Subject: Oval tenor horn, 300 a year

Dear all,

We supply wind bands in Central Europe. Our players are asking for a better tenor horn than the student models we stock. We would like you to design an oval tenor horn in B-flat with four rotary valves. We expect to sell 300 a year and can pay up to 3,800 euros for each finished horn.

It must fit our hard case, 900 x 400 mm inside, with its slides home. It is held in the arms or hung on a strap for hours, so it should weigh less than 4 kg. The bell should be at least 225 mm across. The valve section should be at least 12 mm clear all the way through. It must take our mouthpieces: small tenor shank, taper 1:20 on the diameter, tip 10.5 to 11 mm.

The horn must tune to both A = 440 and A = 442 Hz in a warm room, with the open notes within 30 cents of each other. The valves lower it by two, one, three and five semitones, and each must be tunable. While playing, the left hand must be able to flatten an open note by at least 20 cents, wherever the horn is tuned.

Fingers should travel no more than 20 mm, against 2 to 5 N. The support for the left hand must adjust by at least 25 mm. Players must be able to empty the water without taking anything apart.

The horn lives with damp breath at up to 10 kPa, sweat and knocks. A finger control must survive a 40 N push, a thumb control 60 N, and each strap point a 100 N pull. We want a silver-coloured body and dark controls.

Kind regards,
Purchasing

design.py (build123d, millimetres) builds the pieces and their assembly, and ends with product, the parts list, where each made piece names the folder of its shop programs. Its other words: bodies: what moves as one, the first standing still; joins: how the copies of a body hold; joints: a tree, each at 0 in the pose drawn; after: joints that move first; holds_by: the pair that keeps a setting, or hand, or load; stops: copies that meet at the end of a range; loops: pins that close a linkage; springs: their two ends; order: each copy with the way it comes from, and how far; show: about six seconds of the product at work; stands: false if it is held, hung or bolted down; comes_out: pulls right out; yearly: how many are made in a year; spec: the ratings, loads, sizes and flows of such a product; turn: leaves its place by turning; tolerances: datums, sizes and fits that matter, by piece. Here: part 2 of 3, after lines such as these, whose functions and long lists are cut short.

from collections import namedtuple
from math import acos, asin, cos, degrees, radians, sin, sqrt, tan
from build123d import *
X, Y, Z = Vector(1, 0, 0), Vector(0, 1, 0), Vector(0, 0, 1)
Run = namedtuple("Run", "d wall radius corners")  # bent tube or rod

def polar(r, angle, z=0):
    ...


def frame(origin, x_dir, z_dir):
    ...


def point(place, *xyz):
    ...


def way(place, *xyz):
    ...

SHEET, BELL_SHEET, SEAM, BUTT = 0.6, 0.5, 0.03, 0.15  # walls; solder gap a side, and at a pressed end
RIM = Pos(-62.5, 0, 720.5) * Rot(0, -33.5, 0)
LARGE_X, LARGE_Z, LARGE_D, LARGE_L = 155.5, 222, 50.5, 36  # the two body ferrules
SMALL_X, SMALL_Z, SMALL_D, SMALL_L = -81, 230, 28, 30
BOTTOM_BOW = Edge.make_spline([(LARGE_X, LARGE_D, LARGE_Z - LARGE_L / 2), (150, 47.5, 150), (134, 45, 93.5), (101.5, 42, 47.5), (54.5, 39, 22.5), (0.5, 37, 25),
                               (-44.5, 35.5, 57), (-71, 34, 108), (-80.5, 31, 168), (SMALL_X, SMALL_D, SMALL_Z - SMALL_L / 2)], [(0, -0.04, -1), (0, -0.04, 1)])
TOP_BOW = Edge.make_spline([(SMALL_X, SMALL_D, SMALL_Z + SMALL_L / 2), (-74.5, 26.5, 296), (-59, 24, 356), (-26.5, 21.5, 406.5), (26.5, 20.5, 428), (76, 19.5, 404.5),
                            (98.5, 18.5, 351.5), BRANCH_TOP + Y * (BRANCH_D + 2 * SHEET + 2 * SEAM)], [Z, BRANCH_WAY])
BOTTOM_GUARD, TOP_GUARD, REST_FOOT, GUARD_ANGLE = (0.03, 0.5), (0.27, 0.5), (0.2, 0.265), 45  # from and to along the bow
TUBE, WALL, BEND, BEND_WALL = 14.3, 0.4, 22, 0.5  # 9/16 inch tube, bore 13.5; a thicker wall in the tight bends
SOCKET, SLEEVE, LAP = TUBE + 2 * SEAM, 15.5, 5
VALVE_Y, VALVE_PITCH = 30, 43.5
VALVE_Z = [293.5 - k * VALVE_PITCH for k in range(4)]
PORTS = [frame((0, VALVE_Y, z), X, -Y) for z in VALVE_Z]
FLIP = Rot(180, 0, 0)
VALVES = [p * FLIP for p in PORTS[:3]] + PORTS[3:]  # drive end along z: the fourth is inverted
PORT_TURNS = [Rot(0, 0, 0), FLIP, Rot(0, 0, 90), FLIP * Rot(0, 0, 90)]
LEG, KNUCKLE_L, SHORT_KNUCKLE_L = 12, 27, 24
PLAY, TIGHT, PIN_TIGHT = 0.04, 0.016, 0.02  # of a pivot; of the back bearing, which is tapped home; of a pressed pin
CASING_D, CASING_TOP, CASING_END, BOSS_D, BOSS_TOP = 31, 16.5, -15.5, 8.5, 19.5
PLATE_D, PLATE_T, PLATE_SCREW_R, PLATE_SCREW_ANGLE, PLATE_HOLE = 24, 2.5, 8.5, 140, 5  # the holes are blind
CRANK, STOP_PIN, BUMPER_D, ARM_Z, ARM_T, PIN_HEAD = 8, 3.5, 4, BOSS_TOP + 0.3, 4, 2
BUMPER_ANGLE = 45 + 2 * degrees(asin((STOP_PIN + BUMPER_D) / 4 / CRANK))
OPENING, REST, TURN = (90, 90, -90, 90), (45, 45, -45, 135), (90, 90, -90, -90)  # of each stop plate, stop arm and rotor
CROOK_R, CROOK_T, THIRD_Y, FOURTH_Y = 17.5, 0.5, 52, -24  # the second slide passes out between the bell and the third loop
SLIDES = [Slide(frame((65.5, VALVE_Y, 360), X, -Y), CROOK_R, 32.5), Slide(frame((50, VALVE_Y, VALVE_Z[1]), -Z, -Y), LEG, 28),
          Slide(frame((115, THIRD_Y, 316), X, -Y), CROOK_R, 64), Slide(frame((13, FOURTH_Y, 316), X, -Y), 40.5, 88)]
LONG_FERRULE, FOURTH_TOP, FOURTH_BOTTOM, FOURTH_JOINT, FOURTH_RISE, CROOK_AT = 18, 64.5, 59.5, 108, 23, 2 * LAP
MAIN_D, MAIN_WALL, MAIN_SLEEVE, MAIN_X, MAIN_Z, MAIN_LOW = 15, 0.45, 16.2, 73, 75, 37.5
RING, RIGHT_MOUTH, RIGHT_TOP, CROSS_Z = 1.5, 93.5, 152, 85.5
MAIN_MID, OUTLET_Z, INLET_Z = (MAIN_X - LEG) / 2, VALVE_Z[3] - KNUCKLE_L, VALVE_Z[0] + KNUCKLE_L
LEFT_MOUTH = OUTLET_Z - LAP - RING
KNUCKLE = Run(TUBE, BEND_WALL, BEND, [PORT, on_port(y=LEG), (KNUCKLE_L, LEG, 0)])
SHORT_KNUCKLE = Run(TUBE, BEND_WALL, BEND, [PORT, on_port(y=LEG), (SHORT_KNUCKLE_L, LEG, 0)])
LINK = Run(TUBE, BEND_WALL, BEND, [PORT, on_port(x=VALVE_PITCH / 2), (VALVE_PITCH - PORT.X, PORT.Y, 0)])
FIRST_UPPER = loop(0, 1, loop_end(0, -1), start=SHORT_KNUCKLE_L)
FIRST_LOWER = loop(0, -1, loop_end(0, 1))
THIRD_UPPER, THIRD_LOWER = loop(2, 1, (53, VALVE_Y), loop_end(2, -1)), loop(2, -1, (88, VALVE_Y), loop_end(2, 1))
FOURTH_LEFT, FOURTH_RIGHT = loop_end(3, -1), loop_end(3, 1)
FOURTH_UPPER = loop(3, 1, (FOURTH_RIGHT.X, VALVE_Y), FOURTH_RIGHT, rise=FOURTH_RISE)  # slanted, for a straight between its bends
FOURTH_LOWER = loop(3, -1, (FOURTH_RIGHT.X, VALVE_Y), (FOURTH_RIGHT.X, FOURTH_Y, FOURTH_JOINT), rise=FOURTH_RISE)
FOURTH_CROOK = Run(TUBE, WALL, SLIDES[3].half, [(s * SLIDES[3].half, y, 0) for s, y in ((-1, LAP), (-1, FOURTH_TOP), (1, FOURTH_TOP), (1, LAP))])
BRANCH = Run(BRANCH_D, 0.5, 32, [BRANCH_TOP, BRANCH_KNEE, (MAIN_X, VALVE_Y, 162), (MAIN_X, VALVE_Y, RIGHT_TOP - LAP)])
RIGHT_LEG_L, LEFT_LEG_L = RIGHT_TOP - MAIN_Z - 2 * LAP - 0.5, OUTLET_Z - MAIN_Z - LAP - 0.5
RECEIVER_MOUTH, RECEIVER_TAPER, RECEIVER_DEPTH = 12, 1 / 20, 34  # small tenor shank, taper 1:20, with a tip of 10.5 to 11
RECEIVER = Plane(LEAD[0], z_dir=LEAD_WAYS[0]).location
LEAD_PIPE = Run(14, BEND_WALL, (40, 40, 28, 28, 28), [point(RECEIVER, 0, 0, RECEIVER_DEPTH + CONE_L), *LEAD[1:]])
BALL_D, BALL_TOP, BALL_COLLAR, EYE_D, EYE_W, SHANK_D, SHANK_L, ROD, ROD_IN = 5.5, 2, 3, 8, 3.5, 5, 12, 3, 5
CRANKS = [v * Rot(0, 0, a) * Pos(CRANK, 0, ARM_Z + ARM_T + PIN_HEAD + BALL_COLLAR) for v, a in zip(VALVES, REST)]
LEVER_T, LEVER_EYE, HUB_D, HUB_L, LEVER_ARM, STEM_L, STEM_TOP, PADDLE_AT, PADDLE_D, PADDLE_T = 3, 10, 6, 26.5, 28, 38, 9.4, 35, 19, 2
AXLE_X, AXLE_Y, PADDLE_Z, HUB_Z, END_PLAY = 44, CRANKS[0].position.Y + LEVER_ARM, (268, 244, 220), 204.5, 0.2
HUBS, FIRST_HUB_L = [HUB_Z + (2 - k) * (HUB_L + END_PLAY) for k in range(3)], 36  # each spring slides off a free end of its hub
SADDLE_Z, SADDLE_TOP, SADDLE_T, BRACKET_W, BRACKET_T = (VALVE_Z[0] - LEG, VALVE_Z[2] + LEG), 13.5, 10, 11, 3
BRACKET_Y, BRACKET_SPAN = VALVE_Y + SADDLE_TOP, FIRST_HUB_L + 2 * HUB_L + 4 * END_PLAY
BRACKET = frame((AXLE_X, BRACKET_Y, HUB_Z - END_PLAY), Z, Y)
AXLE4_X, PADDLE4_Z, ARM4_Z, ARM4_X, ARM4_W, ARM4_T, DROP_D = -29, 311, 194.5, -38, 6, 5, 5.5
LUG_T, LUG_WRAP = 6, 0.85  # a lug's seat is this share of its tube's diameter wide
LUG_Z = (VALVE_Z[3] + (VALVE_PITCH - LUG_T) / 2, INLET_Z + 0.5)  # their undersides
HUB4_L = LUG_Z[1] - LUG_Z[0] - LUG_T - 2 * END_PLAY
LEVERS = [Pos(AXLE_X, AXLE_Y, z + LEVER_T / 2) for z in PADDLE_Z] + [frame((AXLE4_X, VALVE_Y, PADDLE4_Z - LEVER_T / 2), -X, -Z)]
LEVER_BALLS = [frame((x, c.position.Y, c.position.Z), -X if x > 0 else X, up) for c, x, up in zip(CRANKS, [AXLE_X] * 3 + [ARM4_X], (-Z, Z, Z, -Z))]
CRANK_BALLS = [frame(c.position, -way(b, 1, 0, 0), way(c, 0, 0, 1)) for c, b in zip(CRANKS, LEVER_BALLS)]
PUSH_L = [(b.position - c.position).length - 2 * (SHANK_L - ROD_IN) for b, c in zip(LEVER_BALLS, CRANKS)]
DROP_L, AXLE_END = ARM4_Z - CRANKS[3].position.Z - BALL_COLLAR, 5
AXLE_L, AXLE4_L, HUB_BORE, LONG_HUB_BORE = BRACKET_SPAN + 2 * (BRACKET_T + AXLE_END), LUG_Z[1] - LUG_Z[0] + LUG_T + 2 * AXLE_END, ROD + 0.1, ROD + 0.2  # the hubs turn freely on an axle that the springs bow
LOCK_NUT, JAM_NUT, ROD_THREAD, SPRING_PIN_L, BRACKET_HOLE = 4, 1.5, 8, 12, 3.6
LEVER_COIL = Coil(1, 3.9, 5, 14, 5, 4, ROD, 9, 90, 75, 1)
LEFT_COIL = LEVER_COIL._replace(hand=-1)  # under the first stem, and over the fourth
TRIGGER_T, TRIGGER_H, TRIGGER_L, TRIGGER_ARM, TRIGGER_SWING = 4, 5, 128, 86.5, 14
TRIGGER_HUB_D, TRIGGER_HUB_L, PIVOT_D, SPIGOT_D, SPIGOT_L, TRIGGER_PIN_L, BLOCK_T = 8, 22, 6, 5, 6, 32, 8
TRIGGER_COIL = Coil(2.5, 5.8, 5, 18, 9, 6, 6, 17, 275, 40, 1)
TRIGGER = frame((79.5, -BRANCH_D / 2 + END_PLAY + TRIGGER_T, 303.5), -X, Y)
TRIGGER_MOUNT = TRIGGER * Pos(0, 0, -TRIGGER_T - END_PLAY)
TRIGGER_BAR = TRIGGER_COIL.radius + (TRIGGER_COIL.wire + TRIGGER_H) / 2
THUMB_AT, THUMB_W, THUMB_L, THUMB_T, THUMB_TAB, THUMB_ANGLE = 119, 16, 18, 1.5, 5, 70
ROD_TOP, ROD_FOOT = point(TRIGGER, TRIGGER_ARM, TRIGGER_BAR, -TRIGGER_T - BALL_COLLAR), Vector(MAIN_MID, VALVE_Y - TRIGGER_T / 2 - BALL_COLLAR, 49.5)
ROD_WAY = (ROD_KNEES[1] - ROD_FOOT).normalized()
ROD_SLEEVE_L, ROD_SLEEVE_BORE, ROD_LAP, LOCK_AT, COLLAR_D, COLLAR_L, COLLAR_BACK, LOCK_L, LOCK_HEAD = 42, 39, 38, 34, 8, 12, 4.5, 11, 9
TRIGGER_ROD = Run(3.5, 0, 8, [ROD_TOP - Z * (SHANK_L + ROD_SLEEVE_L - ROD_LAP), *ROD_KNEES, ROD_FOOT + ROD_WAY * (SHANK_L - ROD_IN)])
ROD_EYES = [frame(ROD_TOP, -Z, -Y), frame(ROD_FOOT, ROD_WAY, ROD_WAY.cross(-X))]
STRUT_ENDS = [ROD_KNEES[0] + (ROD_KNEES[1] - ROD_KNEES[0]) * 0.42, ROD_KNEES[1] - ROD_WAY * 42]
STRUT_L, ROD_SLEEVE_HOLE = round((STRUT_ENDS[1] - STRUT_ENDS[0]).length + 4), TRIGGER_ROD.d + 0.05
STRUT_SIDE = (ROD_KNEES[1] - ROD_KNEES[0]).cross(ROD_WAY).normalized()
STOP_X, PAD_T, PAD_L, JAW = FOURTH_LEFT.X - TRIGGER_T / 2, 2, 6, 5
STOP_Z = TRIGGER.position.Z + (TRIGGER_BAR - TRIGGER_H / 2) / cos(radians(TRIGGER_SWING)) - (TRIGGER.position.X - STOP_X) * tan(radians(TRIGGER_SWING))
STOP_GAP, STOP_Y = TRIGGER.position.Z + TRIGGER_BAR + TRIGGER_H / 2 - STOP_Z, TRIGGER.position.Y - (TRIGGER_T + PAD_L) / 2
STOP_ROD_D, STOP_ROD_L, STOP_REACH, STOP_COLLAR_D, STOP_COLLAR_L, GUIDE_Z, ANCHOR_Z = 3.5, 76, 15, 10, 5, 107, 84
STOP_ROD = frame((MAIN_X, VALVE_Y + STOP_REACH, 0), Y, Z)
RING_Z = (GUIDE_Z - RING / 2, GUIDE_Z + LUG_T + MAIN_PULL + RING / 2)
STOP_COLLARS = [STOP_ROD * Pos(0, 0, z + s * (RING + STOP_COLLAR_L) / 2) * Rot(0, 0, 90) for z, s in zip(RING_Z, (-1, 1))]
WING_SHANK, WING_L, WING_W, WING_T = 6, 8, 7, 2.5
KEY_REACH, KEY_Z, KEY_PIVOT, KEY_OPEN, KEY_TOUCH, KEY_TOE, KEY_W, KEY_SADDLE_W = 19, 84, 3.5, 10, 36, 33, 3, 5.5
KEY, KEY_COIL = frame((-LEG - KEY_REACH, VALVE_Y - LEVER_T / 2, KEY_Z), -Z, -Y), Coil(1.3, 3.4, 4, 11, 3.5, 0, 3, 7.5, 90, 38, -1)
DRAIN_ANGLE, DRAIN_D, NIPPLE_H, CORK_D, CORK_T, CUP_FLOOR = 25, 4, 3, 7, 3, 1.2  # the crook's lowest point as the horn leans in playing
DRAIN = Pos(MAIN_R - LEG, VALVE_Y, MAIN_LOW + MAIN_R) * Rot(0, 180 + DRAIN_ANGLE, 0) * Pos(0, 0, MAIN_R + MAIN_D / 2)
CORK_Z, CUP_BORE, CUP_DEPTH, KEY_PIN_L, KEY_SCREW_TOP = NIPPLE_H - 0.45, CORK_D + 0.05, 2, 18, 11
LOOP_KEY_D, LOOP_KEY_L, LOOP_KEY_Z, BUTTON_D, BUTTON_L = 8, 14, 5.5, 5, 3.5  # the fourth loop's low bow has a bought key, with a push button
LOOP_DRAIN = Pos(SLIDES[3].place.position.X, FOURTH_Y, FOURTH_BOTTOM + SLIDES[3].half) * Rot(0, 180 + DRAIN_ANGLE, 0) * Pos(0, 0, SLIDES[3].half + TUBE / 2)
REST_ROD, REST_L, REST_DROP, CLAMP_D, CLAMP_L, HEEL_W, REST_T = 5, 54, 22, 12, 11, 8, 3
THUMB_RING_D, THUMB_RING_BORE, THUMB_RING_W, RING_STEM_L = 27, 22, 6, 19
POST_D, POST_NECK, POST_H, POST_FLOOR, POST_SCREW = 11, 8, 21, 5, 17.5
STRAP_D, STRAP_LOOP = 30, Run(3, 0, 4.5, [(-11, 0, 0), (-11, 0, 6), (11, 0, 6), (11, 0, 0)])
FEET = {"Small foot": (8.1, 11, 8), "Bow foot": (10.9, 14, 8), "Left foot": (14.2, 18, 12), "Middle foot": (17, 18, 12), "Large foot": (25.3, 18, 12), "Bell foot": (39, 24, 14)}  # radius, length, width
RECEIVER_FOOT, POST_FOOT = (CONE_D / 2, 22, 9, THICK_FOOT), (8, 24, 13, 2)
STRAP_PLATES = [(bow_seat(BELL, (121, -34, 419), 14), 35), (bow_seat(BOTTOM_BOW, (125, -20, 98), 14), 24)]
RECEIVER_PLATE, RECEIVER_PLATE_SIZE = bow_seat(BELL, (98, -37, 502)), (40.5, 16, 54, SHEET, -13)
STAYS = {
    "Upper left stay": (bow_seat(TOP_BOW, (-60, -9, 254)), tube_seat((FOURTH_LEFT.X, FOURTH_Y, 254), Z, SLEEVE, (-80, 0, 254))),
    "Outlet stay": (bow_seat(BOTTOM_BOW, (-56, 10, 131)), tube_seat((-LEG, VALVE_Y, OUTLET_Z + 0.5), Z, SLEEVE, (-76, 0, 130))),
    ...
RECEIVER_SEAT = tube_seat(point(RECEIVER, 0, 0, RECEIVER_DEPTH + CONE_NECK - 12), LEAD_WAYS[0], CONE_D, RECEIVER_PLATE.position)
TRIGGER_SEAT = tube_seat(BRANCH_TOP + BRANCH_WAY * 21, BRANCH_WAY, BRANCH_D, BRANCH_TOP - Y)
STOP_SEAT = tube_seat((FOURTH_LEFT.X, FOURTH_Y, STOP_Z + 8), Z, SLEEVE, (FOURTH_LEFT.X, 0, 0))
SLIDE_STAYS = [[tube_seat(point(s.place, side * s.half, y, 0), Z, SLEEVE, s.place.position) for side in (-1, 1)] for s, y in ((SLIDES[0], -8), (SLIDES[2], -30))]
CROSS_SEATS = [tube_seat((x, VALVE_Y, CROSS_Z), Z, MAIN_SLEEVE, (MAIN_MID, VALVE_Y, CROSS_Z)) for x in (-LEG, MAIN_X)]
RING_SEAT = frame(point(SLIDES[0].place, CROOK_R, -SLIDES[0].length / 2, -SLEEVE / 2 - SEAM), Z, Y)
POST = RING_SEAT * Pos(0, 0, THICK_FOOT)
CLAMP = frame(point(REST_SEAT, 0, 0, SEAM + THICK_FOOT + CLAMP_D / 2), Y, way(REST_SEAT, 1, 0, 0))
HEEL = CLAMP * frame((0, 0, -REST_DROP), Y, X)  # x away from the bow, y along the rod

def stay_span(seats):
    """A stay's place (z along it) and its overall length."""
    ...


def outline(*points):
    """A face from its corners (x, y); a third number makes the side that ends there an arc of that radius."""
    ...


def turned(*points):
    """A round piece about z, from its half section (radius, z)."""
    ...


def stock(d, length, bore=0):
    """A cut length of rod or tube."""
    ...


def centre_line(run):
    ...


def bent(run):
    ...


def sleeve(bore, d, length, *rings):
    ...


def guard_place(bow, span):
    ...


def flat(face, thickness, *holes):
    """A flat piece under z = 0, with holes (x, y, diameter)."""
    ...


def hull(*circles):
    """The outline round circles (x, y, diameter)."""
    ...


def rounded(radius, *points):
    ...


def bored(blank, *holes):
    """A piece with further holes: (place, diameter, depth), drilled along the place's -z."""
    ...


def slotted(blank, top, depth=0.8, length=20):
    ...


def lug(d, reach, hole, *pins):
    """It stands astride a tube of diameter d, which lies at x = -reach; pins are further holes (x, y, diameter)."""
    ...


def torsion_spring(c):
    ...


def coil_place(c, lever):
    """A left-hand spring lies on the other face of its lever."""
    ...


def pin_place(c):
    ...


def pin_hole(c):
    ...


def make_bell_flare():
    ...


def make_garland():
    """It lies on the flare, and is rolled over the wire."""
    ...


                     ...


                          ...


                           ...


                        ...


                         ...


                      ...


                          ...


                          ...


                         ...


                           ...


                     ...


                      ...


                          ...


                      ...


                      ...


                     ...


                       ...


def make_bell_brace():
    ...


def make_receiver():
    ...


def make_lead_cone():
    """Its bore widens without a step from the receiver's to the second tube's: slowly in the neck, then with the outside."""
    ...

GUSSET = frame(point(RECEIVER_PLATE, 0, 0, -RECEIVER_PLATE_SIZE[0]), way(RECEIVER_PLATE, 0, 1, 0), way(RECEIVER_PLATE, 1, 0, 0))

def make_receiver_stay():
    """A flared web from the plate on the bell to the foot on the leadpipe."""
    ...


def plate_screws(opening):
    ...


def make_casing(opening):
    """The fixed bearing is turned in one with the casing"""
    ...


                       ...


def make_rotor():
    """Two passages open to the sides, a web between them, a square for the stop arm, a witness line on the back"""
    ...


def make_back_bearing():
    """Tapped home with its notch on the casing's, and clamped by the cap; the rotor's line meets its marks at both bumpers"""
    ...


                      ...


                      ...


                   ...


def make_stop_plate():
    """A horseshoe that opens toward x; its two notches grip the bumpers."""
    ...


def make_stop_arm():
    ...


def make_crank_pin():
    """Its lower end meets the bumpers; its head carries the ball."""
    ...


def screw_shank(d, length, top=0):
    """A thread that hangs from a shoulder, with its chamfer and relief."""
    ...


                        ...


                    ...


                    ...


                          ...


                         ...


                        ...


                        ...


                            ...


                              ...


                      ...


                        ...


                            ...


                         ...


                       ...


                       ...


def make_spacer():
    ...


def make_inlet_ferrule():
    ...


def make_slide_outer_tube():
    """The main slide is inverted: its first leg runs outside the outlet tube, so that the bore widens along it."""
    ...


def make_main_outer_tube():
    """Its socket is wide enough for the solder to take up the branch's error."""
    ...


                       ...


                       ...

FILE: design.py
def make_rod_lug(): return lug(MAIN_SLEEVE, STOP_REACH, STOP_ROD_D + 0.2)
def make_stop_rod(): return stock(STOP_ROD_D, STOP_ROD_L)


STOP_COLLAR_BORE, STOP_COLLAR_HOLE = STOP_ROD_D + 0.05, frame((STOP_COLLAR_D / 2, 0, 0), Z, X)

def stop_collar_blank(): return stock(STOP_COLLAR_D, STOP_COLLAR_L, STOP_COLLAR_BORE).moved(Pos(0, 0, -STOP_COLLAR_L / 2))
def make_stop_collar(): return bored(stop_collar_blank(), (STOP_COLLAR_HOLE, ROD, STOP_COLLAR_D / 2))
def wing_screw_blank(): return turned(*screw_shank(ROD, WING_SHANK), (2, 0), (WING_W / 2, WING_L - WING_W / 2, -7.5), (0, WING_L, -WING_W / 2))


def make_wing_screw():
    with BuildPart() as part:
        add(wing_screw_blank())
        with BuildSketch(Plane.XY.offset(1)), GridLocations(WING_T + WING_W, 0, 2, 1):
            Rectangle(WING_W, 2 * WING_W)
        extrude(amount=WING_L, mode=Mode.SUBTRACT)
    return part.part


# Levers and linkage

def make_hub(length): return stock(HUB_D - 0.03, length, HUB_BORE)
def make_long_hub(): return stock(HUB_D, HUB4_L, LONG_HUB_BORE)
def make_lever_arm(): return flat(hull((0, 0, LEVER_EYE), (0, -LEVER_ARM, 6)), LEVER_T, (0, 0, HUB_D), (0, -LEVER_ARM, 2))
def make_axle(): return stock(ROD, AXLE_L)
def make_long_axle(): return stock(ROD, AXLE4_L)
def make_push_rod(k): return stock(ROD, PUSH_L[k])
def make_spring(coil): return torsion_spring(coil)


def make_lever_stem():
    under = LEVER_COIL.radius + LEVER_COIL.wire / 2
    with BuildSketch() as plan:
        Circle(LEVER_EYE / 2)
        add(rounded(1, (0, -3), (3.5, -3), (10, under), (22, under), (STEM_L, STEM_TOP - 2.5), (STEM_L, STEM_TOP), (9, STEM_TOP), (0, 3)))
    return flat(plan.face(), LEVER_T, (0, 0, HUB_D + 0.05))


def make_paddle():
    r = PADDLE_D / 2
    nose = polar(r, 115) + X * PADDLE_AT
    with BuildSketch() as plan:
        with BuildLine():
            ThreePointArc((nose.X, -nose.Y), (PADDLE_AT + r, 0), nose)
            Line((12, 1.8), (12, -1.8))
            for s in (1, -1):
                TangentArc((nose.X, s * nose.Y), (12, s * 1.8), tangent=polar(1, s * 205))
        make_face()
    return flat(plan.face(), PADDLE_T)


BRACKET_HOLES = [AXLE_Y - BRACKET_Y, AXLE_Y - BRACKET_Y + LEVER_COIL.pin_at]
BRACKET_H, BRACKET_SCREWS = BRACKET_HOLES[1] + BRACKET_W / 2, [z - BRACKET.position.Z for z in SADDLE_Z]
SADDLE_HOLE = frame((0, SADDLE_TOP, -SADDLE_T / 2), X, Y)


def saddle_blank():
    """It sits astride a loop's tube."""
    with BuildSketch() as plan:
        Rectangle(BRACKET_W, SADDLE_TOP, align=(Align.CENTER, Align.MIN))
        Circle(SOCKET / 2, mode=Mode.SUBTRACT)
    return flat(plan.face(), SADDLE_T)


def make_bracket_saddle(): return bored(saddle_blank(), (SADDLE_HOLE, ROD, SADDLE_TOP))


def make_lever_bracket():
    """A U of strip; its ears carry the axle and the springs' rail."""
    t, span = BRACKET_T, BRACKET_SPAN
    with BuildPart() as part:
        with BuildSketch(Plane.XZ):
            add(outline((-t, BRACKET_H), (-t, 2 * t), (t, 0, -2 * t), (span - t, 0), (span + t, 2 * t, -2 * t), (span + t, BRACKET_H), (span, BRACKET_H), (span, 2 * t),
                        (span - t, t, t), (t, t), (0, 2 * t, t), (0, BRACKET_H)))
        extrude(amount=BRACKET_W / 2, both=True)
    return bored(part.part, *((frame((-t, 0, z), Y, -X), ROD + 0.1, span + 2 * t) for z in BRACKET_HOLES), *((Pos(x, 0, t), BRACKET_HOLE, t) for x in BRACKET_SCREWS))


def make_lower_lug(): return lug(TUBE, -AXLE4_X - LEG, ROD + 0.1)
def make_upper_lug(): return lug(SLEEVE, -AXLE4_X - LEG, ROD + 0.1, pin_hole(LEVER_COIL))


ARM4_END = (ARM4_X - AXLE4_X, CRANKS[3].position.Y - VALVE_Y)


def make_fourth_arm():
    with BuildSketch() as plan:
        with BuildLine() as line:
            RadiusArc((0, 0), ARM4_END, -17)
        SlotArc(line.edge(), ARM4_W)
        with Locations((0, 0)):
            Circle(LEVER_EYE / 2)
        with Locations(ARM4_END):
            Circle(4)
    return flat(plan.face(), ARM4_T, (0, 0, HUB_D + 0.05), (*ARM4_END, 4))


def make_drop_post():
    return turned((0, 6), (1, 6), (1, 0), (DROP_D / 2, 0), (DROP_D / 2, DROP_L), (1.98, DROP_L), (1.98, DROP_L + ARM4_T), (0, DROP_L + ARM4_T))


def make_joint_housing():
    with BuildPart() as part:
        Cylinder(EYE_D / 2, EYE_W)
        with BuildSketch(Plane.YZ.offset(SHANK_L)):
            Circle(SHANK_D / 2)
        extrude(amount=3.6 - SHANK_L)
        with BuildSketch(Plane.YZ.offset(SHANK_L)):
            Circle(ROD / 2)
        extrude(amount=-ROD_IN - 1.5, mode=Mode.SUBTRACT)
        Sphere(BALL_D / 2 + 0.03, mode=Mode.SUBTRACT)
    return part.part


def make_joint_ball():
    r, neck = BALL_D / 2, sqrt(BALL_D ** 2 / 4 - BALL_TOP ** 2)
    return turned((1.05, -BALL_COLLAR), (neck, -BALL_COLLAR), (neck, -BALL_TOP), (neck, BALL_TOP, -r), (1.05, BALL_TOP))


# Trigger

def make_trigger_lever():
    low, high = TRIGGER_BAR - TRIGGER_H / 2, TRIGGER_BAR + TRIGGER_H / 2
    with BuildSketch() as plan:
        Circle(6.5)
        add(rounded(1.5, (-3, 0), (5, 0), (11, low), (TRIGGER_L, low), (TRIGGER_L, high), (3, high)))
    return flat(plan.face(), TRIGGER_T, (0, 0, TRIGGER_HUB_D), (TRIGGER_ARM, TRIGGER_BAR, 2))


def make_trigger_paddle():
    """Its tab lies on the lever; the blade is bent up from it."""
    t = THUMB_T
    with BuildPart() as part:
        with BuildSketch():
            with Locations((0, -THUMB_TAB / 2)):
                Rectangle(THUMB_W, THUMB_TAB)
        extrude(amount=t)
        revolve(part.faces().sort_by(Axis.Y)[-1], Axis((0, 0, 2 * t), X), THUMB_ANGLE)
        with BuildSketch(Plane(Pos(0, 0, 2 * t) * Rot(THUMB_ANGLE, 0, 0) * Pos(0, 0, -2 * t))):
            add(thumb_blade())
        extrude(amount=t)
    return part.part


def thumb_blade():
    a, b = (-THUMB_W / 2, 0), (THUMB_W / 2, 0)
    return Face(Wire([Edge.make_line(a, b), Edge.make_three_point_arc(b, (0, THUMB_L), a)]))


FOOT_AXIS, GROOVE_R = TRIGGER_MOUNT.inverse() * TRIGGER_SEAT * Pos(0, 0, -POST_FOOT[0]), POST_FOOT[0] + POST_FOOT[3] + SEAM


def trigger_bracket_blank():
    pin, foot = Vector(pin_place(TRIGGER_COIL)), Vector(FOOT_AXIS.position.X, FOOT_AXIS.position.Y)
    with BuildSketch() as plan:
        SlotCenterPoint(pin / 2, pin, 11)
        SlotCenterPoint((pin * 0.6 + foot) / 2, foot, 10)
    return flat(plan.face(), BLOCK_T, (0, 0, SPIGOT_D), pin_hole(TRIGGER_COIL))


def make_trigger_bracket():
    """A block, hollowed to sit on its foot."""
    return bored(trigger_bracket_blank(), (FOOT_AXIS * Rot(0, 90, 0) * Pos(0, 0, 20), 2 * GROOVE_R, 40))

def make_trigger_stop():
    """A fork behind the fourth slide's tube, with a pad on each jaw"""
    back, low, high = point(STOP_SEAT, 0, 0, POST_FOOT[3]).Y - STOP_Y, -PAD_T, STOP_GAP + PAD_T
    with BuildSketch() as plan:
        add(rounded(1, (back, low - JAW), (PAD_L + 1, low - JAW), (PAD_L + 1, high + JAW), (back, high + JAW)))
        with Locations((0, low)):
            Rectangle(2 * PAD_L, high - low, align=(Align.MIN, Align.MIN), mode=Mode.SUBTRACT)
    return flat(plan.face(), TRIGGER_T)


def make_trigger_pad(): return flat(Rectangle(PAD_L, PAD_T).face(), TRIGGER_T)


def make_trigger_pivot():
    """Its spigot stands in the bracket, and the screw draws its shoulder tight."""
    r, spigot, low, top = (PIVOT_D - PLAY) / 2, (SPIGOT_D - PLAY / 2) / 2, -SPIGOT_L, TRIGGER_HUB_L + 2 * END_PLAY
    return turned((0, low + 8), (ROD / 2, low + 8), (ROD / 2, low), (spigot, low), (spigot, 0), (r, 0), (r, top), (4, top), (4, top + 1.5), (0, top + 1.5))


def make_trigger_rod():
    """Its lower end is threaded for the ball joint."""
    with BuildPart() as part:
        add(bent(TRIGGER_ROD))
        with BuildSketch(Plane(TRIGGER_ROD.corners[-1], z_dir=ROD_WAY)):
            Circle(ROD)
            Circle(ROD / 2, mode=Mode.SUBTRACT)
        extrude(amount=ROD_THREAD, mode=Mode.SUBTRACT)
    return part.part


def make_trigger_hub(): return stock(TRIGGER_HUB_D - 0.03, TRIGGER_HUB_L, PIVOT_D)
def make_rod_strut(): return stock(ROD, STRUT_L)


def rod_sleeve_blank():
    r, bore = SHANK_D / 2, ROD_SLEEVE_HOLE / 2
    return turned(*screw_shank(ROD, ROD_IN), (r, 0), (r, ROD_SLEEVE_L), (bore, ROD_SLEEVE_L), (bore, ROD_SLEEVE_L - ROD_SLEEVE_BORE), (0, ROD_SLEEVE_L - ROD_SLEEVE_BORE))


SLEEVE_HOLE, COLLAR_HOLE, CLAMP_HOLE = frame((SHANK_D / 2, 0, LOCK_AT), Z, X), frame((COLLAR_D / 2, 0, 0), Z, X), frame((CLAMP_D / 2, 0, 0), Z, X)


def make_rod_sleeve(): return bored(rod_sleeve_blank(), (SLEEVE_HOLE, 3.2, SHANK_D / 2))
def collar_blank(): return turned((0, -COLLAR_BACK), (COLLAR_D / 2, -COLLAR_BACK), (COLLAR_D / 2, 3.5), (2.7, 5), (2.7, COLLAR_L - COLLAR_BACK), (ROD / 2, COLLAR_L - COLLAR_BACK), (ROD / 2, 0), (0, 0))
def make_lock_collar(): return bored(collar_blank(), (COLLAR_HOLE, SHANK_D + 0.05, COLLAR_D))


def make_lock_screw():
    r = LOCK_HEAD / 2
    return turned(*screw_shank(ROD, LOCK_L), (r - 0.4, 0), (r, 0.4), (r, 2.6), (r - 0.4, 3), (0, 3))


def make_slide_lug():
    low = MAIN_LOW + MAIN_D / 2 + SEAM - ROD_FOOT.Z
    return flat(outline((3, low), (3, 0), (-3, 0, -3), (-3, low)), TRIGGER_T, (0, 0, 2))


# Water key
CUP = KEY.inverse() * DRAIN * Pos(0, 0, CORK_Z + CORK_T + CUP_FLOOR + KEY_W / 2)  # the middle of the lever, behind the cup
KEY_MOUNT = frame((KEY.position.X, KEY.position.Y - END_PLAY, KEY_Z), X, Z) * Pos(0, 0, BLOCK_T / 2)
KEY_HOLES = [frame((x, 0, -BLOCK_T / 2), X, Y) for x in (0, KEY_COIL.pin_at)]


def make_key_lever():
    """Its pad arm follows the crook. When it is open, its toe stands on the slide's outer tube."""
    cup, along = (Vector(v.X, v.Y) for v in (CUP.position, way(CUP, -1, 0, 0)))
    arm = KEY_COIL.radius + (KEY_COIL.wire + KEY_W) / 2  # over the spring's hook
    knee = cup + along * (arm - cup.Y) / along.Y
    toe = (KEY_REACH - (MAIN_SLEEVE + KEY_W) / 2 - KEY_TOE * sin(radians(KEY_OPEN))) / cos(radians(KEY_OPEN))
    with BuildSketch() as plan:
        Circle(4)
        SlotArc(Wire(centre_line(Run(KEY_W, 0, (4, 42), [(0, 0), (6, arm), knee, cup + along * 2.5]))), KEY_W)
        SlotCenterPoint((-KEY_TOUCH / 2 - 1, 0), (-KEY_TOUCH - 2, 0), KEY_W)
        SlotCenterPoint((-KEY_TOE, toe / 2), (-KEY_TOE, toe), KEY_W)
    return flat(plan.face(), LEVER_T, (0, 0, KEY_PIVOT))


def key_saddle_blank():
    """An arm on the slide's outer tube."""
    with BuildSketch() as plan:
        add(rounded(1, (-4, 0), (-4, -KEY_SADDLE_W), (KEY_REACH, -KEY_SADDLE_W), (KEY_REACH, 0)))
        with Locations((KEY_REACH, LEVER_T / 2 + END_PLAY)):
            Circle(MAIN_SLEEVE / 2 + SEAM, mode=Mode.SUBTRACT)
    return flat(plan.face(), BLOCK_T)


def make_key_saddle(): return bored(key_saddle_blank(), *((p, d, KEY_SADDLE_W) for p, d in zip(KEY_HOLES, (2.5, pin_hole(KEY_COIL)[2]))))


def key_screw_blank():
    r, low, head = (KEY_PIVOT - PLAY) / 2, -LEVER_T - END_PLAY, KEY_SCREW_TOP - 1.8
    return turned(*screw_shank(2.5, KEY_SADDLE_W, low), (r, low), (r, 0.1), (2.4, 0.1), (2.4, head), (3.2, head), (3.2, KEY_SCREW_TOP), (0, KEY_SCREW_TOP))


def make_key_screw(): return slotted(key_screw_blank(), KEY_SCREW_TOP)
def make_key_touch(): return flat(hull((0, 0, 10), (-7, 0, 6)), PADDLE_T)
def make_cork(): return stock(CORK_D, CORK_T)
def make_key_cup(): return turned((0, 0), (CUP_BORE / 2, 0), (CUP_BORE / 2, -CUP_DEPTH), (4.5, -CUP_DEPTH), (4.5, CUP_FLOOR - 0.5), (4, CUP_FLOOR), (0, CUP_FLOOR))
def make_nipple(): return turned((1.25, -0.5), (DRAIN_D / 2 - SEAM, -0.5), (DRAIN_D / 2 - SEAM, 0), (3, 0), (3, 1.5), (1.7, NIPPLE_H), (1.25, NIPPLE_H))


def make_loop_key():
    """Bought, and drawn closed in one piece: a seat on the drain, a barrel across it, and the button toward the player"""
    r, b, end = LOOP_KEY_D / 2, BUTTON_D / 2, LOOP_KEY_L / 2
    with BuildPart() as part:
        add(turned((0, 1), (1.25, 1), (1.25, -WALL), (DRAIN_D / 2 - SEAM, -WALL), (DRAIN_D / 2 - SEAM, 0), (3.5, 0), (3.5, LOOP_KEY_Z), (0, LOOP_KEY_Z)))
        add(Pos(0, 0, LOOP_KEY_Z) * Rot(90, 0, 0) * turned((0, -end), (r, -end), (r, end), (b, end), (b, end + BUTTON_L), (0, end + BUTTON_L)))
    return part.part


# Hand rest and thumb ring
HEEL_H, HEEL_SCREW, REST_BORE = 8, 3.5, REST_ROD + 0.05
REST_ROD_HOLE, HEEL_BORE, HEEL_HOLE = frame((-REST_ROD / 2, 0, HEEL_SCREW), Z, -X), frame((0, HEEL_H, -HEEL_W / 2), X, Y), frame((0, HEEL_SCREW, -HEEL_W), X, -Z)


def clamp_blank(): return sleeve(REST_BORE, CLAMP_D, CLAMP_L, 2, CLAMP_L - 2).moved(Pos(0, 0, -CLAMP_L / 2))
def make_rest_clamp(): return bored(clamp_blank(), (CLAMP_HOLE, ROD, CLAMP_D / 2))
def rest_rod_blank(): return turned((0, 0), (REST_ROD / 2, 0), (REST_ROD / 2, REST_L - REST_ROD / 2), (0, REST_L, -REST_ROD / 2))
def make_rest_rod(): return bored(rest_rod_blank(), (REST_ROD_HOLE, 2, REST_ROD))
def make_rest_plate(): return flat(hull((0, 0, HEEL_W), (17, 0, 24)), REST_T)
def heel_blank(): return flat(rounded(0.8, (-4, 0), (12, 0), (12, 2), (4, 4.5), (4, HEEL_H), (-4, HEEL_H)), HEEL_W)
def make_rest_heel(): return bored(heel_blank(), (HEEL_BORE, REST_BORE, HEEL_H), (HEEL_HOLE, 2.2, HEEL_W / 2))


POST_HOLE = frame((POST_D / 2, 0, POST_SCREW), Z, X)


def post_blank():
    r, neck, bore = POST_D / 2, POST_NECK / 2, REST_BORE / 2
    return turned((0, 0), (neck, 0), (neck, 3), (r, POST_FLOOR), (r, POST_H), (bore, POST_H), (bore, POST_FLOOR), (0, POST_FLOOR))


def make_ring_post(): return bored(post_blank(), (POST_HOLE, ROD, POST_D / 2))
def make_ring_stem(): return stock(REST_ROD, RING_STEM_L)


def make_thumb_ring():
    r, R, w = THUMB_RING_BORE / 2, THUMB_RING_D / 2, THUMB_RING_W / 2
    return turned((R - 0.7, -w), (R - 0.7, w, -6.8), (r + 0.5, w), (r, w - 0.8), (r, -w))


# Standard parts

def make_pan_screw(d, length):
    r, h = {2: (2, 1.6), 3: (2.8, 2.4)}[d]
    return turned((0, -length), (d / 2, -length), (d / 2, 0), (r, 0), (r, h * 0.45), (r * 0.6, h), (0, h))


def make_joint_screw():
    with BuildPart() as part:
        add(turned((0, -8), (1, -8), (1, 0), (1.9, 0), (1.9, 2), (0, 2)))
        with BuildSketch(Plane.XY.offset(2)):
            RegularPolygon(0.75, 6, major_radius=False)
        extrude(amount=-1.1, mode=Mode.SUBTRACT)
    return part.part


def make_pin(d, length): return stock(d, length)


def make_nut(height):
    with BuildPart() as part:
        with BuildSketch():
            RegularPolygon(2.75, 6, major_radius=False)
            Circle(ROD / 2, mode=Mode.SUBTRACT)
        extrude(amount=height)
    return part.part


# Places of the copies
ALONG_Y, ALONG_X = Rot(-90, 0, 0), Rot(0, 90, 0)  # turn a piece's z onto y or x
KNUCKLES = [p * t for p in PORTS for t in PORT_TURNS[:2]][1:] + [PORTS[0] * PORT_TURNS[2], PORTS[3] * PORT_TURNS[3]]
LOOP_FERRULES = [Pos(KNUCKLE_L - LAP, VALVE_Y, VALVE_Z[k] + s * LEG) * ALONG_X for k, s in ((0, -1), (2, 1), (2, -1), (3, 1), (3, -1))]
BALLS = [b for pair in zip(LEVER_BALLS, CRANK_BALLS) for b in pair] + [frame(p, X, -Y) for p in (ROD_TOP, ROD_FOOT)]
STOP_PLATES = [v * Rot(0, 0, a) * Pos(0, 0, CASING_TOP + PLATE_T) for v, a in zip(VALVES, OPENING)]
STOP_ARMS = [v * Rot(0, 0, a) * Pos(0, 0, ARM_Z + ARM_T) for v, a in zip(VALVES, REST)]
ROD_SLEEVE = frame(ROD_TOP - Z * SHANK_L, X, -Z)
LOCK = frame(point(ROD_SLEEVE, 0, 0, LOCK_AT), Z, X)
FOOT_OF = dict(zip(STAYS, ["Left foot"] + ["Middle foot"] * 2 + ["Large foot"] * 2 + ["Bow foot"] * 2 + ["Bell foot", "Small foot"]))  # at the body's end
FOOT_SEATS = {name: [s[0] for n, s in STAYS.items() if FOOT_OF[n] == name] for name in FEET}
FOOT_SEATS["Small foot"] += [s[1] for s in STAYS.values()] + [*SLIDE_STAYS[0], *SLIDE_STAYS[1], *CROSS_SEATS]
LUGS = [frame((AXLE4_X, VALVE_Y, z), -X, -Z) for z in LUG_Z]
STOP_FORK = frame((STOP_X + TRIGGER_T, STOP_Y, STOP_Z), Y, X)


def legs(k, y):
    return [SLIDES[k].place * Pos(s * SLIDES[k].half, y, 0) * ALONG_Y for s in (-1, 1)]


def halves(k):
    return [SLIDES[k].place * Rot(0, a, 0) for a in (0, 180)]


def copies(piece, places):
    return [place * piece for place in places]


if __name__ == "__main__":
    assembly = Compound(children=[
        RIM * make_bell_flare(),  # Bell flare
        RIM * make_rim_wire(),  # Rim wire
        RIM * make_garland(),  # Garland
        make_bell_stem(-1),  # Near bell half
        make_bell_stem(1),  # Far bell half
        make_bottom_bow(-1),  # Near bottom bow half
        make_bottom_bow(1),  # Far bottom bow half
        make_top_bow(-1),  # Near top bow half
        make_top_bow(1),  # Far top bow half
        Pos(LARGE_X, 0, LARGE_Z) * make_large_ferrule(),  # Large ferrule
        Pos(SMALL_X, 0, SMALL_Z) * make_small_ferrule(),  # Small ferrule
        guard_place(BOTTOM_BOW, BOTTOM_GUARD) * make_bottom_guard(),  # Bottom guard
        guard_place(TOP_BOW, TOP_GUARD) * make_top_guard(),  # Top guard
        make_bell_brace(),  # Bell brace
        make_tube(BRANCH),  # Inner branch
        STRAP_PLATES[0][0] * make_strap_plate(0),  # Upper strap plate
        STRAP_PLATES[1][0] * make_strap_plate(1),  # Lower strap plate
        *copies(make_tube(STRAP_LOOP), [p * Pos(0, 0, SHEET) for p, _ in STRAP_PLATES]),  # Strap loop
        RECEIVER_PLATE * make_receiver_plate(),  # Receiver plate
        RECEIVER * make_receiver(),  # Receiver
        RECEIVER * Pos(0, 0, RECEIVER_DEPTH) * make_lead_cone(),  # First leadpipe tube
        make_tube(LEAD_PIPE),  # Second leadpipe tube
        RECEIVER_SEAT * make_receiver_foot(),  # Receiver foot
        GUSSET * make_receiver_stay(),  # Receiver stay
        Pos(-LEG, VALVE_Y, INLET_Z) * make_inlet_ferrule(),  # Inlet ferrule
        *copies(make_foot("Small foot"), FOOT_SEATS["Small foot"]),  # Small foot
        *copies(make_foot("Bow foot"), FOOT_SEATS["Bow foot"]),  # Bow foot
        *copies(make_foot("Left foot"), FOOT_SEATS["Left foot"]),  # Left foot
        *copies(make_foot("Bell foot"), FOOT_SEATS["Bell foot"]),  # Bell foot
        *copies(make_foot("Middle foot"), FOOT_SEATS["Middle foot"]),  # Middle foot
        *copies(make_foot("Large foot"), FOOT_SEATS["Large foot"]),  # Large foot
        stay_span(STAYS["Upper left stay"])[0] * make_stay("Upper left stay"),  # Upper left stay
        stay_span(STAYS["Outlet stay"])[0] * make_stay("Outlet stay"),  # Outlet stay
        stay_span(STAYS["Lower left stay"])[0] * make_stay("Lower left stay"),  # Lower left stay
        stay_span(STAYS["Main stay"])[0] * make_stay("Main stay"),  # Main stay
        stay_span(STAYS["Third loop stay"])[0] * make_stay("Third loop stay"),  # Third loop stay
        stay_span(STAYS["First loop stay"])[0] * make_stay("First loop stay"),  # First loop stay
        stay_span(STAYS["Leadpipe stay"])[0] * make_stay("Leadpipe stay"),  # Leadpipe stay
        stay_span(STAYS["Branch stay"])[0] * make_stay("Branch stay"),  # Branch stay
        stay_span(STAYS["Bell stay"])[0] * make_stay("Bell stay"),  # Bell stay
        *copies(make_slide_stay(), [stay_span(s)[0] for s in SLIDE_STAYS]),  # Slide stay

        RING_SEAT * make_ring_foot(),  # Ring foot
        POST * make_ring_post(),  # Ring post
        POST * Pos(0, 0, POST_FLOOR) * make_ring_stem(),  # Ring stem
        POST * Pos(0, 0, POST_FLOOR + RING_STEM_L + THUMB_RING_D / 2) * ALONG_Y * make_thumb_ring(),  # Thumb ring
        *copies(make_casing(90), [VALVES[k] for k in (0, 1, 3)]),  # Casing
        VALVES[2] * make_casing(-90),  # Third casing
        *copies(make_rotor(), VALVES),  # Rotor
        *copies(make_back_bearing(), VALVES),  # Back bearing

        *copies(make_heavy_cap(), [VALVES[k] for k in (0, 1, 3)]),  # Heavy cap
        VALVES[2] * make_light_cap(),  # Light cap
        *copies(make_stop_plate(), STOP_PLATES),  # Stop plate
        *copies(make_pan_screw(2, 6), [p * Pos(s) for p in STOP_PLATES for s in plate_screws(0)]),  # Plate screw
        *copies(make_bumper(), [p * Pos(polar(CRANK, s * t / 90 * BUMPER_ANGLE, -PLATE_T)) for p, t in zip(STOP_PLATES, TURN) for s in (-1, 1)]),  # Bumper
        *copies(make_stop_arm(), STOP_ARMS),  # Stop arm
        *copies(make_crank_pin(), [a * Pos(CRANK, 0, 0) for a in STOP_ARMS]),  # Crank pin
        *copies(make_dome_screw(2.5), STOP_ARMS),  # Arm screw
        *copies(make_knuckle(LINK), [p * PORT_TURNS[2] for p in PORTS[1:]]),  # Link knuckle
        *copies(make_knuckle(KNUCKLE), KNUCKLES),  # Knuckle
        PORTS[0] * make_knuckle(SHORT_KNUCKLE),  # Short knuckle
        Pos(SHORT_KNUCKLE_L - LAP / 2, VALVE_Y, VALVE_Z[0] + LEG) * ALONG_X * make_short_ferrule(),  # Short ferrule
        *copies(make_ferrule(), LOOP_FERRULES + [Pos(-LEG, VALVE_Y, OUTLET_Z - LAP), Pos(FOURTH_RIGHT.X, FOURTH_Y, FOURTH_JOINT - LAP)]),  # Ferrule
        *copies(make_ferrule(), legs(0, 0) + legs(1, 0) + legs(2, 0)),  # Ferrule
        *copies(make_long_ferrule(), legs(3, 0)),  # Long ferrule
        *copies(make_spacer(), [Pos(KNUCKLE_L, VALVE_Y, z - VALVE_PITCH / 2) for z in VALVE_Z[:3]]),  # Spacer
        make_tube(FIRST_UPPER),  # First upper tube
        make_tube(FIRST_LOWER),  # First lower tube
        make_tube(THIRD_UPPER),  # Third upper tube
        make_tube(THIRD_LOWER),  # Third lower tube
        make_tube(FOURTH_UPPER),  # Fourth upper tube
        make_tube(FOURTH_LOWER),  # Fourth lower tube
        make_fourth_bow(),  # Fourth bow
        LOOP_DRAIN * make_loop_key(),  # Loop key
        *copies(make_outer_tube(0), legs(0, -SLIDES[0].length)),  # First outer tube
        *copies(make_outer_tube(1), legs(1, -SLIDES[1].length)),  # Second outer tube
        *copies(make_outer_tube(2), legs(2, -SLIDES[2].length)),  # Third outer tube
        *copies(make_outer_tube(3), legs(3, -SLIDES[3].length)),  # Fourth outer tube
        *copies(make_inner_tube(0), legs(0, LAP + 0.5 - SLIDES[0].length)),  # First inner tube
        *copies(make_inner_tube(1), legs(1, LAP + 0.5 - SLIDES[1].length)),  # Second inner tube
        *copies(make_inner_tube(2), legs(2, LAP + 0.5 - SLIDES[2].length)),  # Third inner tube
        *copies(make_inner_tube(3), legs(3, LAP + 0.5 - SLIDES[3].length)),  # Fourth inner tube
        *copies(make_wide_crook_half(), halves(0) + halves(2)),  # Wide crook half
        *copies(make_narrow_crook_half(), halves(1)),  # Narrow crook half
        SLIDES[1].place * Pos(0, CROOK_AT + LEG + TUBE / 2, 0) * ALONG_Y * make_pull_knob(),  # Pull knob
        SLIDES[3].place * make_tube(FOURTH_CROOK),  # Fourth crook
        Pos(-LEG, VALVE_Y, OUTLET_Z - LEFT_LEG_L) * make_outlet_tube(),  # Outlet tube
        Pos(MAIN_X, VALVE_Y, RIGHT_MOUTH) * make_main_outer_tube(),  # Main outer tube
        make_main_crook(),  # Main crook
        Pos(-LEG, VALVE_Y, MAIN_Z) * make_slide_outer_tube(),  # Slide outer tube
        Pos(MAIN_X, VALVE_Y, MAIN_Z) * make_main_ferrule(),  # Main ferrule
        Pos(MAIN_X, VALVE_Y, MAIN_Z + LAP) * make_main_inner_tube(),  # Main inner tube
        stay_span(CROSS_SEATS)[0] * make_cross_stay(),  # Cross stay
        *copies(make_o_ring(14), [Pos(-LEG, VALVE_Y, LEFT_MOUTH + RING / 2), Pos(MAIN_X, VALVE_Y, RIGHT_MOUTH - RING / 2)]),  # Buffer ring
        *copies(make_rod_lug(), [STOP_ROD * Pos(0, 0, z + LUG_T) for z in (ANCHOR_Z, GUIDE_Z)]),  # Rod lug
        STOP_ROD * Pos(0, 0, ANCHOR_Z) * make_stop_rod(),  # Stop rod
        *copies(make_stop_collar(), STOP_COLLARS),  # Stop collar
        *copies(make_wing_screw(), [c * ALONG_X * Pos(0, 0, STOP_ROD_D / 2 + WING_SHANK) * Rot(0, 0, a) for c, a in zip(STOP_COLLARS, (0, 40))]),  # Wing screw
        *copies(make_o_ring(3), [STOP_ROD * Pos(0, 0, z) for z in RING_Z]),  # Rod buffer
        frame(ROD_FOOT + Y * BALL_COLLAR, X, -Y) * make_slide_lug(),  # Slide lug
        *copies(make_bracket_saddle(), [frame((AXLE_X - SADDLE_T / 2, VALVE_Y, z), Z, -X) for z in SADDLE_Z]),  # Bracket saddle
        BRACKET * make_lever_bracket(),  # Lever bracket
        *copies(make_pan_screw(3, 8), [BRACKET * Pos(x, 0, BRACKET_T) for x in BRACKET_SCREWS]),  # Bracket screw
        *copies(make_axle(), [BRACKET * Pos(-BRACKET_T - AXLE_END, 0, z) * ALONG_X for z in BRACKET_HOLES]),  # Axle
        *copies(make_nut(LOCK_NUT), [BRACKET * Pos(x, 0, z) * Rot(0, a, 0) for z in BRACKET_HOLES for x, a in ((-BRACKET_T, -90), (BRACKET_SPAN + BRACKET_T, 90))]),  # Axle nut
        *copies(make_nut(LOCK_NUT), [LUGS[0], LUGS[1] * Pos(0, 0, -LUG_T) * FLIP]),  # Axle nut
        Pos(AXLE_X, AXLE_Y, HUBS[0]) * make_hub(FIRST_HUB_L),  # First hub
        *copies(make_hub(HUB_L), [Pos(AXLE_X, AXLE_Y, z) for z in HUBS[1:]]),  # Lever hub
        *copies(make_lever_arm(), [Pos(AXLE_X, AXLE_Y, point(b, 0, 0, -BALL_COLLAR - LEVER_T / 2).Z + LEVER_T / 2) for b in LEVER_BALLS[:3]]),  # Lever arm
        *copies(make_lever_stem(), LEVERS),  # Lever stem
        *copies(make_paddle(), [p * Pos(0, STEM_TOP + PADDLE_T, -LEVER_T / 2) * ALONG_Y for p in LEVERS]),  # Paddle
        *copies(make_spring(LEVER_COIL), LEVERS[1:3]),  # Lever spring
        *copies(make_spring(LEFT_COIL), [coil_place(LEFT_COIL, p) for p in LEVERS[::3]]),  # Left spring
        LUGS[0] * make_lower_lug(),  # Lower lug
        LUGS[1] * make_upper_lug(),  # Upper lug
        Pos(AXLE4_X, VALVE_Y, LUG_Z[0] - AXLE_END) * make_long_axle(),  # Long axle
        Pos(AXLE4_X, VALVE_Y, LUG_Z[0] + LUG_T + END_PLAY) * make_long_hub(),  # Long hub
        Pos(AXLE4_X, VALVE_Y, ARM4_Z + ARM4_T) * make_fourth_arm(),  # Fourth arm
        Pos(LEVER_BALLS[3].position + Z * BALL_COLLAR) * make_drop_post(),  # Drop post
        LUGS[1] * Pos(*pin_place(LEVER_COIL), -LUG_T) * make_pin(LEVER_COIL.pin, SPRING_PIN_L),  # Spring pin
        *copies(make_push_rod(0), [b * Pos(SHANK_L - ROD_IN, 0, 0) * ALONG_X for b in LEVER_BALLS[:3]]),  # Push rod
        LEVER_BALLS[3] * Pos(SHANK_L - ROD_IN, 0, 0) * ALONG_X * make_push_rod(3),  # Short push rod
        *copies(make_joint_housing(), BALLS[:8] + ROD_EYES),  # Joint housing
        *copies(make_nut(JAM_NUT), [b * Pos(SHANK_L, 0, 0) * ALONG_X for b in BALLS[:8] + ROD_EYES[1:]]),  # Jam nut
        *copies(make_joint_ball(), BALLS),  # Joint ball
        *copies(make_joint_screw(), [b * Pos(0, 0, BALL_TOP) for b in BALLS]),  # Joint screw
        *copies(make_post_foot(), [TRIGGER_SEAT, STOP_SEAT]),  # Post foot
        TRIGGER_MOUNT * make_trigger_bracket(),  # Trigger bracket
        TRIGGER_MOUNT * make_trigger_pivot(),  # Trigger pivot
        TRIGGER_MOUNT * Pos(0, 0, -BLOCK_T) * FLIP * Rot(0, 0, 90) * make_dome_screw(ROD),  # Trigger screw
        TRIGGER_MOUNT * Pos(*pin_place(TRIGGER_COIL), -BLOCK_T) * make_pin(TRIGGER_COIL.pin, TRIGGER_PIN_L),  # Trigger pin
        STOP_FORK * make_trigger_stop(),  # Trigger stop
        *copies(make_trigger_pad(), [STOP_FORK * Pos(PAD_L / 2, z, 0) for z in (-PAD_T / 2, STOP_GAP + PAD_T / 2)]),  # Trigger pad
        TRIGGER * Pos(0, 0, -TRIGGER_T) * make_trigger_hub(),  # Trigger hub
        TRIGGER * make_trigger_lever(),  # Trigger lever
        TRIGGER * Pos(THUMB_AT, TRIGGER_BAR + TRIGGER_H / 2, 0) * make_trigger_paddle(),  # Trigger paddle
        TRIGGER * make_spring(TRIGGER_COIL),  # Trigger spring
        ROD_SLEEVE * make_rod_sleeve(),  # Rod sleeve
        make_trigger_rod(),  # Trigger rod
        Plane(STRUT_ENDS[0] + STRUT_SIDE * (ROD + TRIGGER_ROD.d) / 2, z_dir=STRUT_ENDS[1] - STRUT_ENDS[0]).location * Pos(0, 0, -2) * make_rod_strut(),  # Rod strut
        LOCK * make_lock_collar(),  # Lock collar
        LOCK * Pos(0, 0, TRIGGER_ROD.d / 2 + LOCK_L) * make_lock_screw(),  # Lock screw
        *copies(make_lock_screw(), [p * ALONG_X * Pos(0, 0, REST_ROD / 2 + LOCK_L) for p in (CLAMP, POST * Pos(0, 0, POST_SCREW))]),  # Lock screw
        DRAIN * make_nipple(),  # Nipple
        KEY_MOUNT * make_key_saddle(),  # Key saddle
        KEY_MOUNT * KEY_HOLES[1] * Pos(0, 0, -KEY_SADDLE_W) * make_pin(KEY_COIL.pin, KEY_PIN_L),  # Key pin
        coil_place(KEY_COIL, KEY) * FLIP * make_key_screw(),  # Key screw
        KEY * make_key_lever(),  # Key lever
        coil_place(KEY_COIL, KEY) * make_spring(KEY_COIL),  # Key spring
        frame(point(KEY, -KEY_TOUCH, -KEY_W / 2, -LEVER_T / 2), Z, X) * make_key_touch(),  # Key touch
        DRAIN * Pos(0, 0, CORK_Z + CORK_T) * make_key_cup(),  # Key cup
        DRAIN * Pos(0, 0, CORK_Z) * make_cork(),  # Cork

        guard_place(TOP_BOW, REST_FOOT) * make_rest_foot(),  # Rest foot
        CLAMP * make_rest_clamp(),  # Rest clamp
        CLAMP * Pos(0, 0, -REST_DROP) * make_rest_rod(),  # Rest rod
        HEEL * Pos(0, 0, HEEL_W / 2) * make_rest_heel(),  # Rest heel
        HEEL * Pos(0, HEEL_SCREW, -HEEL_W / 2) * FLIP * make_pan_screw(2, 6),  # Plate screw
        HEEL * ALONG_Y * make_rest_plate(),  # Rest plate
    ])


# Materials and finishes
SILVER, DARK = "silver", "dark grey plating"

MADE = {
    ("brass C260", SILVER): "Bell flare, Near bell half, Far bell half, Near bottom bow half, Far bottom bow half, Near top bow half, Far top bow half, Inner branch, "
                            "First leadpipe tube, Second leadpipe tube, Link knuckle, Knuckle, Short knuckle, First upper tube, First lower tube, "
                            "Third upper tube, Third lower tube, Fourth upper tube, Fourth lower tube, Fourth bow, Fourth crook, Wide crook half, Narrow crook half, Main crook",
    ("brass C260", "brass"): "Rim wire",
    ("nickel silver", SILVER): "Garland, Large ferrule, Small ferrule, Bottom guard, Top guard, Bell brace, Upper strap plate, Lower strap plate, Strap loop, Receiver plate, "
                               "Receiver, Inlet ferrule, Slide stay, Cross stay, Short ferrule, Ferrule, Long ferrule, Spacer, First outer tube, Second outer tube, "
                               "Third outer tube, Fourth outer tube, Main outer tube, Slide outer tube, Main ferrule, Slide lug, Bracket saddle, Lower lug, "
                               "Upper lug, Stop plate, Stop arm, Crank pin, Arm screw, Trigger bracket, Trigger stop, Nipple, Key saddle, Rest foot, Rest clamp, Ring foot, Ring post, "
                               "Receiver stay, Receiver foot, Post foot, Rod lug, Stop rod, Pull knob, " + ", ".join([*FEET, *STAYS]),
    ("nickel silver", "nickel silver"): "First inner tube, Second inner tube, Third inner tube, Fourth inner tube, Outlet tube, Main inner tube",
    ("nickel silver", DARK): "Lever bracket, First hub, Lever hub, Lever arm, Lever stem, Paddle, Long hub, Fourth arm, Drop post, Push rod, Short push rod, Trigger screw, Trigger hub, "
                             "Trigger lever, Trigger paddle, Rod sleeve, Trigger rod, Rod strut, Lock collar, Lock screw, Key lever, Key touch, Key cup, Rest rod, Rest heel, Rest plate, Ring stem, "
                             "Stop collar, Wing screw",
    ("brass C360", SILVER): "Casing, Third casing",
    ("brass C360", DARK): "Heavy cap, Light cap, Thumb ring, Key screw",
    ("brass C360", "brass"): "Rotor, Trigger pivot",
    ("phosphor bronze", "bronze"): "Back bearing",
    ("stainless spring steel 301", "stainless steel"): "Axle, Long axle",
    ("stainless spring steel 301", "bronze"): "Lever spring, Left spring, Trigger spring, Key spring",  # straw coloured by their stress relief
    ("rubber CR", "grey rubber"): "Bumper, Trigger pad",
    ("cork", "cork"): "Cork",
}
PIECES = {name: {"folder": name.lower().replace(" ", "_"), "material": material, "finish": finish} for (material, finish), names in MADE.items() for name in names.split(", ")}
PIECES["Garland"]["set"] = True


def thread(male, d, pitch, a, b):
    return {"male": male, "d": d, "pitch": pitch, "from": a, "to": b}
